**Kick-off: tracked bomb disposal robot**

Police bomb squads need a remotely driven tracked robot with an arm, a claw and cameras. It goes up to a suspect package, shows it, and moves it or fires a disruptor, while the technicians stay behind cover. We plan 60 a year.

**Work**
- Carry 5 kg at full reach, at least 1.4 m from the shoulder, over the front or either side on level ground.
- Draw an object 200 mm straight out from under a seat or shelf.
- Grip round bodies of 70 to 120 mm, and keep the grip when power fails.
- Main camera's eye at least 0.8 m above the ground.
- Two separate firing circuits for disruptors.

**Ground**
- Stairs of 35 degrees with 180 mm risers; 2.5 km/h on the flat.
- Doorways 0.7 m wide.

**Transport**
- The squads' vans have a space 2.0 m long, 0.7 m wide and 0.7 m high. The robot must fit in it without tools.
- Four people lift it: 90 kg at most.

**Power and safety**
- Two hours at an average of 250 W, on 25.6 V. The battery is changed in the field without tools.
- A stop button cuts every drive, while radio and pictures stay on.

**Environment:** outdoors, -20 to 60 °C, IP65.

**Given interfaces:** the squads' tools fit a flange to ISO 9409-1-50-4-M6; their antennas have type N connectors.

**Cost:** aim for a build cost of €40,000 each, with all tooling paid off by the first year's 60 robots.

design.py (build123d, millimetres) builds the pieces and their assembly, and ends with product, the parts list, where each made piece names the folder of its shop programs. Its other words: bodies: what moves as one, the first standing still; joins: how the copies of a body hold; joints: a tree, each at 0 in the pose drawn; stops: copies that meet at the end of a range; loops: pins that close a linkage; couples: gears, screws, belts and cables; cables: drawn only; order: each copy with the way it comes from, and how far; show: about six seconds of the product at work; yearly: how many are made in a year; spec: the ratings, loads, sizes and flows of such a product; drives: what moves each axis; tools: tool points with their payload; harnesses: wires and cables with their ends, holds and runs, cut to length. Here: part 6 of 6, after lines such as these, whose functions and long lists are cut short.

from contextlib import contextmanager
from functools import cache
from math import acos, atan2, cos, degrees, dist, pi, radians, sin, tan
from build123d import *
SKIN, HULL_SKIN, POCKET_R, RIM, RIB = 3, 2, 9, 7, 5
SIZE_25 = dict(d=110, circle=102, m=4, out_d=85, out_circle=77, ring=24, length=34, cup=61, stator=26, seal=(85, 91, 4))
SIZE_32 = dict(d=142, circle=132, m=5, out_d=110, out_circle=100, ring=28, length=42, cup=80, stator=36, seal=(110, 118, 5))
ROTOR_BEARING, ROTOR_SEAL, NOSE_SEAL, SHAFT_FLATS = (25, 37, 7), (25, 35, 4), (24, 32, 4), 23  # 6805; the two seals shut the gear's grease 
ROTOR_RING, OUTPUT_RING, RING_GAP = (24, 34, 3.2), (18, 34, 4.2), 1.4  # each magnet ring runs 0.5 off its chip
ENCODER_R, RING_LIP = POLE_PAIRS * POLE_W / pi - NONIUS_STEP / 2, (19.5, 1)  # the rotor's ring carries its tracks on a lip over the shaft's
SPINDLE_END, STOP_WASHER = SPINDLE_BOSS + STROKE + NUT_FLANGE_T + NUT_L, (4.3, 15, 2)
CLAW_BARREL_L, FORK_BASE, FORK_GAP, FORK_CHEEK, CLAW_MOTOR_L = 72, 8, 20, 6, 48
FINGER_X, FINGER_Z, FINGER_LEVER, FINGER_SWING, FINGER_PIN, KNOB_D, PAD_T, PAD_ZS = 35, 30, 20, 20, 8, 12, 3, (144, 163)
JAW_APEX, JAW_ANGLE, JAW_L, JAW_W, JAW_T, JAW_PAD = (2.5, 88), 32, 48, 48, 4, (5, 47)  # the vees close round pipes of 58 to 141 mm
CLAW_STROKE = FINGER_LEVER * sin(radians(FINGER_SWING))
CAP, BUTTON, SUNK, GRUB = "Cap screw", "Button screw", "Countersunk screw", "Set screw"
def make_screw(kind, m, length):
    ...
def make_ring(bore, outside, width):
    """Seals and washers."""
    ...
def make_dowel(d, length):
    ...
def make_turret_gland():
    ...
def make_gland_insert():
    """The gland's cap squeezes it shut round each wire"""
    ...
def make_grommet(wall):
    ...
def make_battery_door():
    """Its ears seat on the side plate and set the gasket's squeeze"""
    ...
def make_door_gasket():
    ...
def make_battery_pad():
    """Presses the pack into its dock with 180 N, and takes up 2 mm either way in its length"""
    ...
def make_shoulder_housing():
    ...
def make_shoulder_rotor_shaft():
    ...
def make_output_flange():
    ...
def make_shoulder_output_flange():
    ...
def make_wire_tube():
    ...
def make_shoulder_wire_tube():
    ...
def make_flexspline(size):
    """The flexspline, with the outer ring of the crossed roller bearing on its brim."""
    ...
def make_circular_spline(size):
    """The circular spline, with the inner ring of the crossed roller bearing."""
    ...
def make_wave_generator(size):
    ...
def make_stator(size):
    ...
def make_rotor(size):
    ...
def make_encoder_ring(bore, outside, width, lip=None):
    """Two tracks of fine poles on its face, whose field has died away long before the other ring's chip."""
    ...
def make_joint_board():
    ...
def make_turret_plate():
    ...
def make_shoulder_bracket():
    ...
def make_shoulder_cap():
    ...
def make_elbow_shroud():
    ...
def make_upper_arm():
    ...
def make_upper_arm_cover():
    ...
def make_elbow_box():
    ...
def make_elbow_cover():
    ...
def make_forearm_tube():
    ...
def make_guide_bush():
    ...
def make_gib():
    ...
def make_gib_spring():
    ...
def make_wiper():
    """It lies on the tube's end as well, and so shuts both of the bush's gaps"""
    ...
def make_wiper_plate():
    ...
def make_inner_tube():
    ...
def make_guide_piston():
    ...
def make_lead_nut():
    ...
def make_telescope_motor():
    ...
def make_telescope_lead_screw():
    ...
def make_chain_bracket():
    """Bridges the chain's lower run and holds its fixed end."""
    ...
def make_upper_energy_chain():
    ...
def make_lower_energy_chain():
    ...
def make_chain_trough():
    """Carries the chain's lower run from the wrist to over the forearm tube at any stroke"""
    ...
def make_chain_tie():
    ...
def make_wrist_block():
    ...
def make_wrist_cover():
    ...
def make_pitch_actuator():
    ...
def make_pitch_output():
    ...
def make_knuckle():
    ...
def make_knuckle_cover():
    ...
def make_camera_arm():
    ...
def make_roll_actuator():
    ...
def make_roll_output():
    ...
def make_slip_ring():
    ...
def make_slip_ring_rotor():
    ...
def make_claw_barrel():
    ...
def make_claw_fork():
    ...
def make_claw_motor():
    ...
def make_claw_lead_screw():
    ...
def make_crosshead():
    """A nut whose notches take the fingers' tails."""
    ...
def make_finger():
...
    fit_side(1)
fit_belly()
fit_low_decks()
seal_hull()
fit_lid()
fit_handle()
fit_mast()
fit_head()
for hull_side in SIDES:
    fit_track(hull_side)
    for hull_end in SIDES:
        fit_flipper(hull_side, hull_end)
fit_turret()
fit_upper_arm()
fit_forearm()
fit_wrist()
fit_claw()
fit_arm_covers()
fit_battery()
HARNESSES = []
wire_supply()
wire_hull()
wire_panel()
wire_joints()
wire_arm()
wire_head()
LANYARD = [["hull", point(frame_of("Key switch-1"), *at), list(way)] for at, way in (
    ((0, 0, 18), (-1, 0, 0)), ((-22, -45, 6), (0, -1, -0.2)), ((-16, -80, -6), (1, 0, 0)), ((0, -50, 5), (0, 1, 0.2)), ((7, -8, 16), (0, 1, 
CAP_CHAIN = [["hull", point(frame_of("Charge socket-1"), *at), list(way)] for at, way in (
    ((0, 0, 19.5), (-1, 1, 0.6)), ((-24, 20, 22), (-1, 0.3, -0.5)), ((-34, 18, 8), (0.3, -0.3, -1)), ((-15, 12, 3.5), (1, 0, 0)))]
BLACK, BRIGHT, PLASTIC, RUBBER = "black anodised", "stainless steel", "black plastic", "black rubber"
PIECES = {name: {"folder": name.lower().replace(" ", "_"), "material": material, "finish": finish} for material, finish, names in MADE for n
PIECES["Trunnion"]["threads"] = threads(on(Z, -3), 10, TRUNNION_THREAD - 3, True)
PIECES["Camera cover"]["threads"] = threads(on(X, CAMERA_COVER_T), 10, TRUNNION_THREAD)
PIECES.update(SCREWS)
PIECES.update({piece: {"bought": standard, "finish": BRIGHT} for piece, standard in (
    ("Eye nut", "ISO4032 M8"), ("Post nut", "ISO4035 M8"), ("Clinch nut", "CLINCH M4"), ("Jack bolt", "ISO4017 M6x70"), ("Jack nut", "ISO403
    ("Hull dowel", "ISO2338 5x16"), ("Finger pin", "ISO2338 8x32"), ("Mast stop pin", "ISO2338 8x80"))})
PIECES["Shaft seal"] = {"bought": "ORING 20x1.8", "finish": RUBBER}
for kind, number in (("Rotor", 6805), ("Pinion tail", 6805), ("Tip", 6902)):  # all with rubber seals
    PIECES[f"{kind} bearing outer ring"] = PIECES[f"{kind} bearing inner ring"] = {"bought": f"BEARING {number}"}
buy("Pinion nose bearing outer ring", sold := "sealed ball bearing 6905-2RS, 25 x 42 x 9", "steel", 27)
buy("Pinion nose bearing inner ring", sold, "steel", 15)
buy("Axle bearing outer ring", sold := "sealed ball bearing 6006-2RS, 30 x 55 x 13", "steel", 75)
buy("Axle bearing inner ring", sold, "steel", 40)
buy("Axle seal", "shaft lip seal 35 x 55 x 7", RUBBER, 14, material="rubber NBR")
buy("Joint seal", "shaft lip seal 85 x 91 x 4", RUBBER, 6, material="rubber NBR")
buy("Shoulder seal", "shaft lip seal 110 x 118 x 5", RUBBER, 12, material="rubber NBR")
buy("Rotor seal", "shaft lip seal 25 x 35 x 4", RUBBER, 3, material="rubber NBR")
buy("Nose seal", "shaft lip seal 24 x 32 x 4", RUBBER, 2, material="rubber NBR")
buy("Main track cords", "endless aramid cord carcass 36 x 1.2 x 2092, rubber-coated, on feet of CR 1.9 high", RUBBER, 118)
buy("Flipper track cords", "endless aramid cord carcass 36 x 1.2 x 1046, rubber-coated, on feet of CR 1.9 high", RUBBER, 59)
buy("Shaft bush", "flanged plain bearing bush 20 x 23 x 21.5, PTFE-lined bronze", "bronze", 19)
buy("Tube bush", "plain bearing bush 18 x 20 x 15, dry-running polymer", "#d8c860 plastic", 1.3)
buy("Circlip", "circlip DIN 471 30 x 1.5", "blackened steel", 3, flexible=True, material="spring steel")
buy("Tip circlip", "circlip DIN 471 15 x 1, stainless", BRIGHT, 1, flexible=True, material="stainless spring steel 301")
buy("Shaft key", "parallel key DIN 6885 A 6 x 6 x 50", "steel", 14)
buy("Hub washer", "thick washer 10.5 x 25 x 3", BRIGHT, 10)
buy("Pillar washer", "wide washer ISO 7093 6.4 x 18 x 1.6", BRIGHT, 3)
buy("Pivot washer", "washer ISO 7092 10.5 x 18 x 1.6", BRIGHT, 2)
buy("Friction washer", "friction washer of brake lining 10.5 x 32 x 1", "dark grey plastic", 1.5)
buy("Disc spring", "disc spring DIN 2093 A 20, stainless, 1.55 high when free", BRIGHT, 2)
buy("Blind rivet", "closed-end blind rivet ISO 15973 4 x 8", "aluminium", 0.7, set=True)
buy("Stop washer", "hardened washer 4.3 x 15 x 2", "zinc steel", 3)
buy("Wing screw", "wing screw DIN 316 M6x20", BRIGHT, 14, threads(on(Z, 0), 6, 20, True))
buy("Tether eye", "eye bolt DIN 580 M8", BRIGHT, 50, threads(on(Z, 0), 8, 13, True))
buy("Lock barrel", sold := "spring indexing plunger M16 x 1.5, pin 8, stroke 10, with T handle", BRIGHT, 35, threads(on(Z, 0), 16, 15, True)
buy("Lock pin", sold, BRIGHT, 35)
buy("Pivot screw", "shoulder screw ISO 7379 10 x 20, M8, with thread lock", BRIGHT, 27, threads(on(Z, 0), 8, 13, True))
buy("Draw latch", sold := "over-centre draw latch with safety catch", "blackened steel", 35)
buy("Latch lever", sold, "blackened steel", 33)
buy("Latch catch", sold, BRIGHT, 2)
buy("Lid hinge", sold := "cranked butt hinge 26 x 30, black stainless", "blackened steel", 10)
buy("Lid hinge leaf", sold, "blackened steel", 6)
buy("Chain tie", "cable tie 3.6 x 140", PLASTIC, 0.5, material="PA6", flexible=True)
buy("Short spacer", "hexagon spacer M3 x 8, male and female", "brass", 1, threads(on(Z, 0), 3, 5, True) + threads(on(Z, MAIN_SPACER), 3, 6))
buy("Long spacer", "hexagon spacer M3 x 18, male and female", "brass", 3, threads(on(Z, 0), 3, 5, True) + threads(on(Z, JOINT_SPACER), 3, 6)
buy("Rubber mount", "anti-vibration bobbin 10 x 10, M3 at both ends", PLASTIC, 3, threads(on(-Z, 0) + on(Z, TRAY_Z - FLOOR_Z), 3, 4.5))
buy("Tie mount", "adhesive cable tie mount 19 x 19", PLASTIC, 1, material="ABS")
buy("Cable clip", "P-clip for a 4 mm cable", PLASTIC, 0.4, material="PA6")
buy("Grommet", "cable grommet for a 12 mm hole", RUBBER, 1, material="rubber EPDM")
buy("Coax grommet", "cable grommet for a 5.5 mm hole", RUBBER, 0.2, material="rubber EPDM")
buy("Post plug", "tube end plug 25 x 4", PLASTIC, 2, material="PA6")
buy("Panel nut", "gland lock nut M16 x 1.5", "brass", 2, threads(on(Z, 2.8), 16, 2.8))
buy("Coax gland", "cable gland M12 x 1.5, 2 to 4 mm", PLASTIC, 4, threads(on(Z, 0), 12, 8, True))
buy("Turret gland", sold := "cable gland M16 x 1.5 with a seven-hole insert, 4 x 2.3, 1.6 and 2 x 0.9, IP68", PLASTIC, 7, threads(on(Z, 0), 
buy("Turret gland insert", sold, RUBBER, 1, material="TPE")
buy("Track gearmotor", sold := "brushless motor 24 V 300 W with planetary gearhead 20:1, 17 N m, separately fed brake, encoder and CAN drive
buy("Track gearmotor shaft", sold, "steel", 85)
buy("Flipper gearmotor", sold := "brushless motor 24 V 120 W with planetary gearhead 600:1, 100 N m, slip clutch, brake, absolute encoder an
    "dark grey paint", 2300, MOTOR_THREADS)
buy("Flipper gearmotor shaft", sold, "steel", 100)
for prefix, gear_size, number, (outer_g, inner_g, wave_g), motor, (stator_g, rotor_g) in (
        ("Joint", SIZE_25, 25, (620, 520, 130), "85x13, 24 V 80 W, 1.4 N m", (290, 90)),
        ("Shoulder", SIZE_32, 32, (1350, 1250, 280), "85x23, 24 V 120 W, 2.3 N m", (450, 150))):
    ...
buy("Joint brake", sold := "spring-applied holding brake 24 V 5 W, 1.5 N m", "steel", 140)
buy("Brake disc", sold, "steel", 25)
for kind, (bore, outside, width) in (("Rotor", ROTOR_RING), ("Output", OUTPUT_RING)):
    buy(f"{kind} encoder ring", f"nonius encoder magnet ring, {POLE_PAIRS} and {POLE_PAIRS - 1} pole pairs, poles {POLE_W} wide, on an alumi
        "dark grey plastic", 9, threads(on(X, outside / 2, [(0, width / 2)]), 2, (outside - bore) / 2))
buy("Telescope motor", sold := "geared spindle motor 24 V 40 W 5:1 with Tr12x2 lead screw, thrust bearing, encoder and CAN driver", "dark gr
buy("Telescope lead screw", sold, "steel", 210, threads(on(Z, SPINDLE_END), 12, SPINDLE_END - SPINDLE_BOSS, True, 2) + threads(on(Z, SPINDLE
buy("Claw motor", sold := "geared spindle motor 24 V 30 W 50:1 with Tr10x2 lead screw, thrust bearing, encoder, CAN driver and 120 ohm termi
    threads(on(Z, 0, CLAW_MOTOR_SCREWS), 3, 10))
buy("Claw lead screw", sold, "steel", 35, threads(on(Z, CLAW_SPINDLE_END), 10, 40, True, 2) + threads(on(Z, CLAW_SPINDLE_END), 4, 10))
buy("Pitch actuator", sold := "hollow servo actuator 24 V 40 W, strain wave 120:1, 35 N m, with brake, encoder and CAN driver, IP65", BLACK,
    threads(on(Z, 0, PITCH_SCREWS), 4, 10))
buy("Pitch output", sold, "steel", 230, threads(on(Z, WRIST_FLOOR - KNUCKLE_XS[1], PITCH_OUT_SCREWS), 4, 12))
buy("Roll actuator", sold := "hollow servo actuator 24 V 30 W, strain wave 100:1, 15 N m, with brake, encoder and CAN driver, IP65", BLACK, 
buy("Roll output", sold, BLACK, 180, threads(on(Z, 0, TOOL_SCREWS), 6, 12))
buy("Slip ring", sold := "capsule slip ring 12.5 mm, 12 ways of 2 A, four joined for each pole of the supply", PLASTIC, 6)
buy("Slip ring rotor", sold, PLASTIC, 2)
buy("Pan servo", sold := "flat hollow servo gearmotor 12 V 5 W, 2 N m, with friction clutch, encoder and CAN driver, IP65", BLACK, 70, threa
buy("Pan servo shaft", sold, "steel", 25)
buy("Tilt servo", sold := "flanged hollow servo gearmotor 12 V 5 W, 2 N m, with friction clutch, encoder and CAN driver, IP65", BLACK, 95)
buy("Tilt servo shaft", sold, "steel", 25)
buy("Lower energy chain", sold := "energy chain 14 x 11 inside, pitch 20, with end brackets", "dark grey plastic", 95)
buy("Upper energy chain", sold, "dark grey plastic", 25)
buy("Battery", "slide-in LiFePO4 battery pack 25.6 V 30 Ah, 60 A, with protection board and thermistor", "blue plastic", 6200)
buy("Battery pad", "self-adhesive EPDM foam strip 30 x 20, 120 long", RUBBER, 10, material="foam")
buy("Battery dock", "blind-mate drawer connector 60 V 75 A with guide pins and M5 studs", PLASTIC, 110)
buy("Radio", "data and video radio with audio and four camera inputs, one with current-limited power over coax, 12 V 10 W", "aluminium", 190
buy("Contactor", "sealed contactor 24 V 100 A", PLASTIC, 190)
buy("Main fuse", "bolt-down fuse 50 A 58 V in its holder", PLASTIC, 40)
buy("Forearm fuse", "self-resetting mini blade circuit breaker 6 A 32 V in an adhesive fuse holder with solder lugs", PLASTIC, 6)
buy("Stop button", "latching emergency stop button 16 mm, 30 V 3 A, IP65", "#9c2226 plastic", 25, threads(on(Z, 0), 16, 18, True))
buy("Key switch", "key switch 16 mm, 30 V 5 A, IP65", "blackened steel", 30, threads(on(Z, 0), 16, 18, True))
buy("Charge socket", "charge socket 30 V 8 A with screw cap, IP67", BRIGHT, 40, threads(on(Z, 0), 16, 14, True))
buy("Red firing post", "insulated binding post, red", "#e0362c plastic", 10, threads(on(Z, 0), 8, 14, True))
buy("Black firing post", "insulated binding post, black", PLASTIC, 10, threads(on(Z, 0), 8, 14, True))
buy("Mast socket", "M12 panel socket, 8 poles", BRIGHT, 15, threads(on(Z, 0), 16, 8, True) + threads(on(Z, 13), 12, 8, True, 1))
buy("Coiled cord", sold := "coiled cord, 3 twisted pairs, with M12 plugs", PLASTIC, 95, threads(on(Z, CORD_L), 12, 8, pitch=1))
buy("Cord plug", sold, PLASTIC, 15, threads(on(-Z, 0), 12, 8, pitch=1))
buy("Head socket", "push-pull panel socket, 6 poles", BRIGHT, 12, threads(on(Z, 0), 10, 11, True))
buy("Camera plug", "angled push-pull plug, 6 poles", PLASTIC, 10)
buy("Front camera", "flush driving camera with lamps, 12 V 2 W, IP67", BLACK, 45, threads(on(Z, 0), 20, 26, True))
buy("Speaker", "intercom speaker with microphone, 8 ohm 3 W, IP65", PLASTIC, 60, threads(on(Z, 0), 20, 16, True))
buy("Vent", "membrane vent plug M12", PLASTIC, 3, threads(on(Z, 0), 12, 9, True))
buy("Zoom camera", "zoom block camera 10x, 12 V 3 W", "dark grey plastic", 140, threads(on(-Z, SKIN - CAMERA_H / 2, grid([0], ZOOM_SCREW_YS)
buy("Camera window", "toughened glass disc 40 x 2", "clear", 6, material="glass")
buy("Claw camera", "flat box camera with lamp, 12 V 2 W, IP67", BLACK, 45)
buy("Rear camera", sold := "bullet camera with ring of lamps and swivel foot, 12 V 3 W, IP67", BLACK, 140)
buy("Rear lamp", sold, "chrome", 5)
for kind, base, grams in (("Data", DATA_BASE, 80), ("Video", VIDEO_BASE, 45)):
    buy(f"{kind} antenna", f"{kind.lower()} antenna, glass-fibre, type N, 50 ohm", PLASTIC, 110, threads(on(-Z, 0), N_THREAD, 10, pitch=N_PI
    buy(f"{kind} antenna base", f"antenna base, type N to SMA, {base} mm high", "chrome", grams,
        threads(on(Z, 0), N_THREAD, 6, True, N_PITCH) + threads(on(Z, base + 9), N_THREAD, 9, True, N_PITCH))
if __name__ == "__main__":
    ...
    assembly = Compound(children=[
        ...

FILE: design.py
        *[at * make_encoder_ring(*ROTOR_RING, RING_LIP) for at in PLACES["Rotor encoder ring"]],  # Rotor encoder ring
        *[at * make_flexspline(SIZE_25) for at in PLACES["Joint flexspline"]],  # Joint flexspline
        *[at * make_circular_spline(SIZE_25) for at in PLACES["Joint circular spline"]],  # Joint circular spline
        *[at * make_wave_generator(SIZE_25) for at in PLACES["Joint wave generator"]],  # Joint wave generator
        *[at * make_joint_board() for at in PLACES["Joint board"]],  # Joint board
        *[at * make_output_flange() for at in PLACES["Output flange"]],  # Output flange
        *[at * make_ring(*NOSE_SEAL) for at in PLACES["Nose seal"]],  # Nose seal
        *[at * make_wire_tube() for at in PLACES["Wire tube"]],  # Wire tube
        *[at * make_encoder_ring(*OUTPUT_RING) for at in PLACES["Output encoder ring"]],  # Output encoder ring
        *[at * make_turret_plate() for at in PLACES["Turret plate"]],  # Turret plate
        *[at * make_turret_gland() for at in PLACES["Turret gland"]],  # Turret gland
        *[at * make_gland_insert() for at in PLACES["Turret gland insert"]],  # Turret gland insert
        *[at * make_shoulder_bracket() for at in PLACES["Shoulder bracket"]],  # Shoulder bracket
        *[at * make_ring(*SIZE_32["seal"]) for at in PLACES["Shoulder seal"]],  # Shoulder seal
        *[at * make_shoulder_housing() for at in PLACES["Shoulder housing"]],  # Shoulder housing
        *[at * make_stator(SIZE_32) for at in PLACES["Shoulder stator"]],  # Shoulder stator
        *[at * make_shoulder_rotor_shaft() for at in PLACES["Shoulder rotor shaft"]],  # Shoulder rotor shaft
        *[at * make_rotor(SIZE_32) for at in PLACES["Shoulder rotor"]],  # Shoulder rotor
        *[at * make_flexspline(SIZE_32) for at in PLACES["Shoulder flexspline"]],  # Shoulder flexspline
        *[at * make_circular_spline(SIZE_32) for at in PLACES["Shoulder circular spline"]],  # Shoulder circular spline
        *[at * make_wave_generator(SIZE_32) for at in PLACES["Shoulder wave generator"]],  # Shoulder wave generator
        *[at * make_shoulder_output_flange() for at in PLACES["Shoulder output flange"]],  # Shoulder output flange
        *[at * make_shoulder_wire_tube() for at in PLACES["Shoulder wire tube"]],  # Shoulder wire tube
        *[at * make_shoulder_cap() for at in PLACES["Shoulder cap"]],  # Shoulder cap
        *[at * make_grommet(SKIN) for at in PLACES["Grommet"]],  # Grommet
        *[at * make_upper_arm() for at in PLACES["Upper arm"]],  # Upper arm
        *[at * make_elbow_shroud() for at in PLACES["Elbow shroud"]],  # Elbow shroud
        *[at * make_elbow_box() for at in PLACES["Elbow box"]],  # Elbow box
        *[at * make_forearm_fuse() for at in PLACES["Forearm fuse"]],  # Forearm fuse
        *[at * make_telescope_motor() for at in PLACES["Telescope motor"]],  # Telescope motor
        *[at * make_telescope_lead_screw() for at in PLACES["Telescope lead screw"]],  # Telescope lead screw
        *[at * make_forearm_tube() for at in PLACES["Forearm tube"]],  # Forearm tube
        *[at * make_guide_piston() for at in PLACES["Guide piston"]],  # Guide piston
        *[at * make_lead_nut() for at in PLACES["Lead nut"]],  # Lead nut
        *[at * make_gib() for at in PLACES["Gib"]],  # Gib
        *[at * make_gib_spring() for at in PLACES["Gib spring"]],  # Gib spring
        *[at * make_inner_tube() for at in PLACES["Inner tube"]],  # Inner tube
        *[at * make_guide_bush() for at in PLACES["Guide bush"]],  # Guide bush
        *[at * make_wiper() for at in PLACES["Wiper"]],  # Wiper
        *[at * make_wiper_plate() for at in PLACES["Wiper plate"]],  # Wiper plate
        *[at * make_ring(*STOP_WASHER) for at in PLACES["Stop washer"]],  # Stop washer
        *[at * make_wrist_block() for at in PLACES["Wrist block"]],  # Wrist block
        *[at * make_chain_trough() for at in PLACES["Chain trough"]],  # Chain trough
        *[at * make_chain_bracket() for at in PLACES["Chain bracket"]],  # Chain bracket
        *[at * make_upper_energy_chain() for at in PLACES["Upper energy chain"]],  # Upper energy chain
        *[at * make_lower_energy_chain() for at in PLACES["Lower energy chain"]],  # Lower energy chain
        *[at * make_chain_tie() for at in PLACES["Chain tie"]],  # Chain tie
        *[at * make_pitch_actuator() for at in PLACES["Pitch actuator"]],  # Pitch actuator
        *[at * make_pitch_output() for at in PLACES["Pitch output"]],  # Pitch output
        *[at * make_knuckle() for at in PLACES["Knuckle"]],  # Knuckle
        *[at * make_camera_arm() for at in PLACES["Camera arm"]],  # Camera arm
        *[at * make_claw_camera() for at in PLACES["Claw camera"]],  # Claw camera
        *[at * make_roll_actuator() for at in PLACES["Roll actuator"]],  # Roll actuator
        *[at * make_roll_output() for at in PLACES["Roll output"]],  # Roll output
        *[at * make_slip_ring() for at in PLACES["Slip ring"]],  # Slip ring
        *[at * make_slip_ring_rotor() for at in PLACES["Slip ring rotor"]],  # Slip ring rotor
        *[at * make_claw_barrel() for at in PLACES["Claw barrel"]],  # Claw barrel
        *[at * make_claw_fork() for at in PLACES["Claw fork"]],  # Claw fork
        *[at * make_claw_motor() for at in PLACES["Claw motor"]],  # Claw motor
        *[at * make_claw_lead_screw() for at in PLACES["Claw lead screw"]],  # Claw lead screw
        *[at * make_crosshead() for at in PLACES["Crosshead"]],  # Crosshead
        *[at * make_finger() for at in PLACES["Finger"]],  # Finger
        *[at * make_finger_pad() for at in PLACES["Finger pad"]],  # Finger pad
        *[at * make_jaw_pad() for at in PLACES["Jaw pad"]],  # Jaw pad
        *[at * make_dowel(FINGER_PIN, FORK_GAP + 2 * FORK_CHEEK) for at in PLACES["Finger pin"]],  # Finger pin
        *[at * make_upper_arm_cover() for at in PLACES["Upper arm cover"]],  # Upper arm cover
        *[at * make_elbow_cover() for at in PLACES["Elbow cover"]],  # Elbow cover
        *[at * make_wrist_cover() for at in PLACES["Wrist cover"]],  # Wrist cover
        *[at * make_knuckle_cover() for at in PLACES["Knuckle cover"]],  # Knuckle cover
        *[at * make_battery() for at in PLACES["Battery"]],  # Battery
        *[at * make_battery_door() for at in PLACES["Battery door"]],  # Battery door
        *[at * make_door_gasket() for at in PLACES["Door gasket"]],  # Door gasket
        *[at * make_battery_pad() for at in PLACES["Battery pad"]],  # Battery pad
        *[at * make_screw(BUTTON, 3, 6) for at in PLACES["Button screw M3x6, thread lock"]],  # Button screw M3x6, thread lock
        *[at * make_screw(BUTTON, 3, 8) for at in PLACES["Button screw M3x8, thread lock"]],  # Button screw M3x8, thread lock
        *[at * make_screw(BUTTON, 3, 12) for at in PLACES["Button screw M3x12, thread lock"]],  # Button screw M3x12, thread lock
        *[at * make_screw(BUTTON, 3, 20) for at in PLACES["Button screw M3x20, thread lock"]],  # Button screw M3x20, thread lock
        *[at * make_screw(BUTTON, 4, 6) for at in PLACES["Button screw M4x6, thread lock"]],  # Button screw M4x6, thread lock
        *[at * make_screw(BUTTON, 4, 8) for at in PLACES["Button screw M4x8, thread lock"]],  # Button screw M4x8, thread lock
        *[at * make_screw(BUTTON, 4, 10) for at in PLACES["Button screw M4x10, thread lock"]],  # Button screw M4x10, thread lock
        *[at * make_screw(BUTTON, 4, 12) for at in PLACES["Button screw M4x12, thread lock"]],  # Button screw M4x12, thread lock
        *[at * make_screw(BUTTON, 4, 40) for at in PLACES["Button screw M4x40, thread lock"]],  # Button screw M4x40, thread lock
        *[at * make_screw(BUTTON, 5, 6) for at in PLACES["Button screw M5x6, thread lock"]],  # Button screw M5x6, thread lock
        *[at * make_screw(BUTTON, 5, 10) for at in PLACES["Button screw M5x10, thread lock"]],  # Button screw M5x10, thread lock
        *[at * make_screw(BUTTON, 5, 12) for at in PLACES["Button screw M5x12, thread lock"]],  # Button screw M5x12, thread lock
        *[at * make_screw(BUTTON, 5, 16) for at in PLACES["Button screw M5x16, thread lock"]],  # Button screw M5x16, thread lock
        *[at * make_screw(BUTTON, 5, 20) for at in PLACES["Button screw M5x20, thread lock"]],  # Button screw M5x20, thread lock
        *[at * make_screw(BUTTON, 5, 25) for at in PLACES["Button screw M5x25, thread lock"]],  # Button screw M5x25, thread lock
        *[at * make_screw(BUTTON, 6, 12) for at in PLACES["Button screw M6x12, thread lock"]],  # Button screw M6x12, thread lock
        *[at * make_screw(BUTTON, 6, 16) for at in PLACES["Button screw M6x16, thread lock"]],  # Button screw M6x16, thread lock
        *[at * make_screw(BUTTON, 6, 20) for at in PLACES["Button screw M6x20, thread lock"]],  # Button screw M6x20, thread lock
        *[at * make_screw(BUTTON, 8, 20) for at in PLACES["Button screw M8x20, thread lock"]],  # Button screw M8x20, thread lock
        *[at * make_screw(BUTTON, 8, 25) for at in PLACES["Button screw M8x25, thread lock"]],  # Button screw M8x25, thread lock
        *[at * make_screw(BUTTON, 10, 16) for at in PLACES["Button screw M10x16, thread lock"]],  # Button screw M10x16, thread lock
        *[at * make_screw(CAP, 3, 10) for at in PLACES["Cap screw M3x10, thread lock"]],  # Cap screw M3x10, thread lock
        *[at * make_screw(CAP, 4, 6) for at in PLACES["Cap screw M4x6, thread lock"]],  # Cap screw M4x6, thread lock
        *[at * make_screw(CAP, 4, 10) for at in PLACES["Cap screw M4x10, thread lock"]],  # Cap screw M4x10, thread lock
        *[at * make_screw(CAP, 4, 12) for at in PLACES["Cap screw M4x12, thread lock"]],  # Cap screw M4x12, thread lock
        *[at * make_screw(CAP, 4, 16) for at in PLACES["Cap screw M4x16, thread lock"]],  # Cap screw M4x16, thread lock
        *[at * make_screw(CAP, 4, 20) for at in PLACES["Cap screw M4x20, thread lock"]],  # Cap screw M4x20, thread lock
        *[at * make_screw(CAP, 4, 35) for at in PLACES["Cap screw M4x35, thread lock"]],  # Cap screw M4x35, thread lock
        *[at * make_screw(CAP, 5, 10) for at in PLACES["Cap screw M5x10, thread lock"]],  # Cap screw M5x10, thread lock
        *[at * make_screw(CAP, 5, 16) for at in PLACES["Cap screw M5x16, thread lock"]],  # Cap screw M5x16, thread lock
        *[at * make_screw(CAP, 5, 20) for at in PLACES["Cap screw M5x20, thread lock"]],  # Cap screw M5x20, thread lock
        *[at * make_screw(CAP, 5, 45) for at in PLACES["Cap screw M5x45, thread lock"]],  # Cap screw M5x45, thread lock
        *[at * make_screw(CAP, 6, 75) for at in PLACES["Cap screw M6x75, thread lock"]],  # Cap screw M6x75, thread lock
        *[at * make_screw(CAP, 6, 90) for at in PLACES["Cap screw M6x90, thread lock"]],  # Cap screw M6x90, thread lock
        *[at * make_screw(CAP, 8, 20) for at in PLACES["Cap screw M8x20, thread lock"]],  # Cap screw M8x20, thread lock
        *[at * make_screw(CAP, 8, 25) for at in PLACES["Cap screw M8x25, thread lock"]],  # Cap screw M8x25, thread lock
        *[at * make_screw(SUNK, 3, 5) for at in PLACES["Countersunk screw M3x5, black, thread lock"]],  # Countersunk screw M3x5, black, thread lock
        *[at * make_screw(SUNK, 3, 6) for at in PLACES["Countersunk screw M3x6, thread lock"]],  # Countersunk screw M3x6, thread lock
        *[at * make_screw(SUNK, 3, 8) for at in PLACES["Countersunk screw M3x8, black, thread lock"]],  # Countersunk screw M3x8, black, thread lock
        *[at * make_screw(SUNK, 3, 8) for at in PLACES["Countersunk screw M3x8, thread lock"]],  # Countersunk screw M3x8, thread lock
        *[at * make_screw(SUNK, 3, 10) for at in PLACES["Countersunk screw M3x10, thread lock"]],  # Countersunk screw M3x10, thread lock
        *[at * make_screw(SUNK, 3, 16) for at in PLACES["Countersunk screw M3x16, thread lock"]],  # Countersunk screw M3x16, thread lock
        *[at * make_screw(SUNK, 4, 12) for at in PLACES["Countersunk screw M4x12, thread lock"]],  # Countersunk screw M4x12, thread lock
        *[at * make_screw(SUNK, 4, 16) for at in PLACES["Countersunk screw M4x16, thread lock"]],  # Countersunk screw M4x16, thread lock
        *[at * make_screw(SUNK, 5, 12) for at in PLACES["Countersunk screw M5x12, thread lock"]],  # Countersunk screw M5x12, thread lock
        *[at * make_screw(SUNK, 5, 16) for at in PLACES["Countersunk screw M5x16, thread lock"]],  # Countersunk screw M5x16, thread lock
        *[at * make_screw(SUNK, 6, 16) for at in PLACES["Countersunk screw M6x16, thread lock"]],  # Countersunk screw M6x16, thread lock
        *[at * make_screw(GRUB, 2, 5) for at in PLACES["Set screw M2x5, thread lock"]],  # Set screw M2x5, thread lock
        *[at * make_screw(GRUB, 5, 6) for at in PLACES["Set screw M5x6, thread lock"]],  # Set screw M5x6, thread lock
        *[at * make_screw(GRUB, 5, 20) for at in PLACES["Set screw M5x20, thread lock"]],  # Set screw M5x20, thread lock
        *[at * make_screw(GRUB, 6, 6) for at in PLACES["Set screw M6x6, black, thread lock"]],  # Set screw M6x6, black, thread lock
    ])

product = {
    "name": "Tracked bomb disposal robot",
    "yearly": 60,
    "pieces": PIECES,
    "bodies": BODIES,
    # Bushes, lip seals and clinch parts are sold oversize or knurled for their holes; they are drawn at their nominal size
    "joins": JOINS,
    # The controller sets the driven ranges, and within them keeps the arm off the hull, the mast and the floor. Abeam, where the tracks are
    # narrow, it first presses the flippers' tips on the ground, weighs the load by the shoulder's current and limits the reach
    "joints": JOINTS,
    "stops": STOPS,
    "loops": LOOPS,
    "couples": COUPLES,
    "drives": DRIVES,
    "tools": [{"on": "Claw fork-1", "at": point(fork.frame, 0, 0, FINGER_Z + JAW_APEX[1] + 12), "payload_kg": 5}],
    "harnesses": HARNESSES,
    "cables": [{"d": 1.5, "finish": BRIGHT, "through": way} for way in (LANYARD, CAP_CHAIN)],
    "order": BENCHES[0],
    "show": [
        {"move": {"front flippers": 130, "rear flippers": 130, "left track": 240, "right track": 240, "camera pan": -50}, "seconds": 1.5},
        {"move": {"shoulder": 100, "elbow": 75, "telescope": -170, "turret": -25, "wrist pitch": 45, "wrist roll": 90,
                  "camera pan": -20, "camera tilt": -20, "claw": CLAW_STROKE}, "seconds": 1.5},
        {"move": {"shoulder": 130, "elbow": 87, "telescope": -60, "wrist pitch": 7, "wrist roll": 0, "camera tilt": -30}, "seconds": 1.2},
        {"move": {"claw": -2}, "seconds": 0.6},
        {"move": {"shoulder": 90, "elbow": 100, "turret": 40, "wrist pitch": -25, "wrist roll": 180, "camera pan": 25, "camera tilt": 10}, "seconds": 1.6},
    ],
    "spec": {"grams": 70000, "volts": 25.6, "watts": 250, "run_hours": 2, "ip": 65, "use": "vehicle, outdoor", "celsius": [-20, 60]},
}
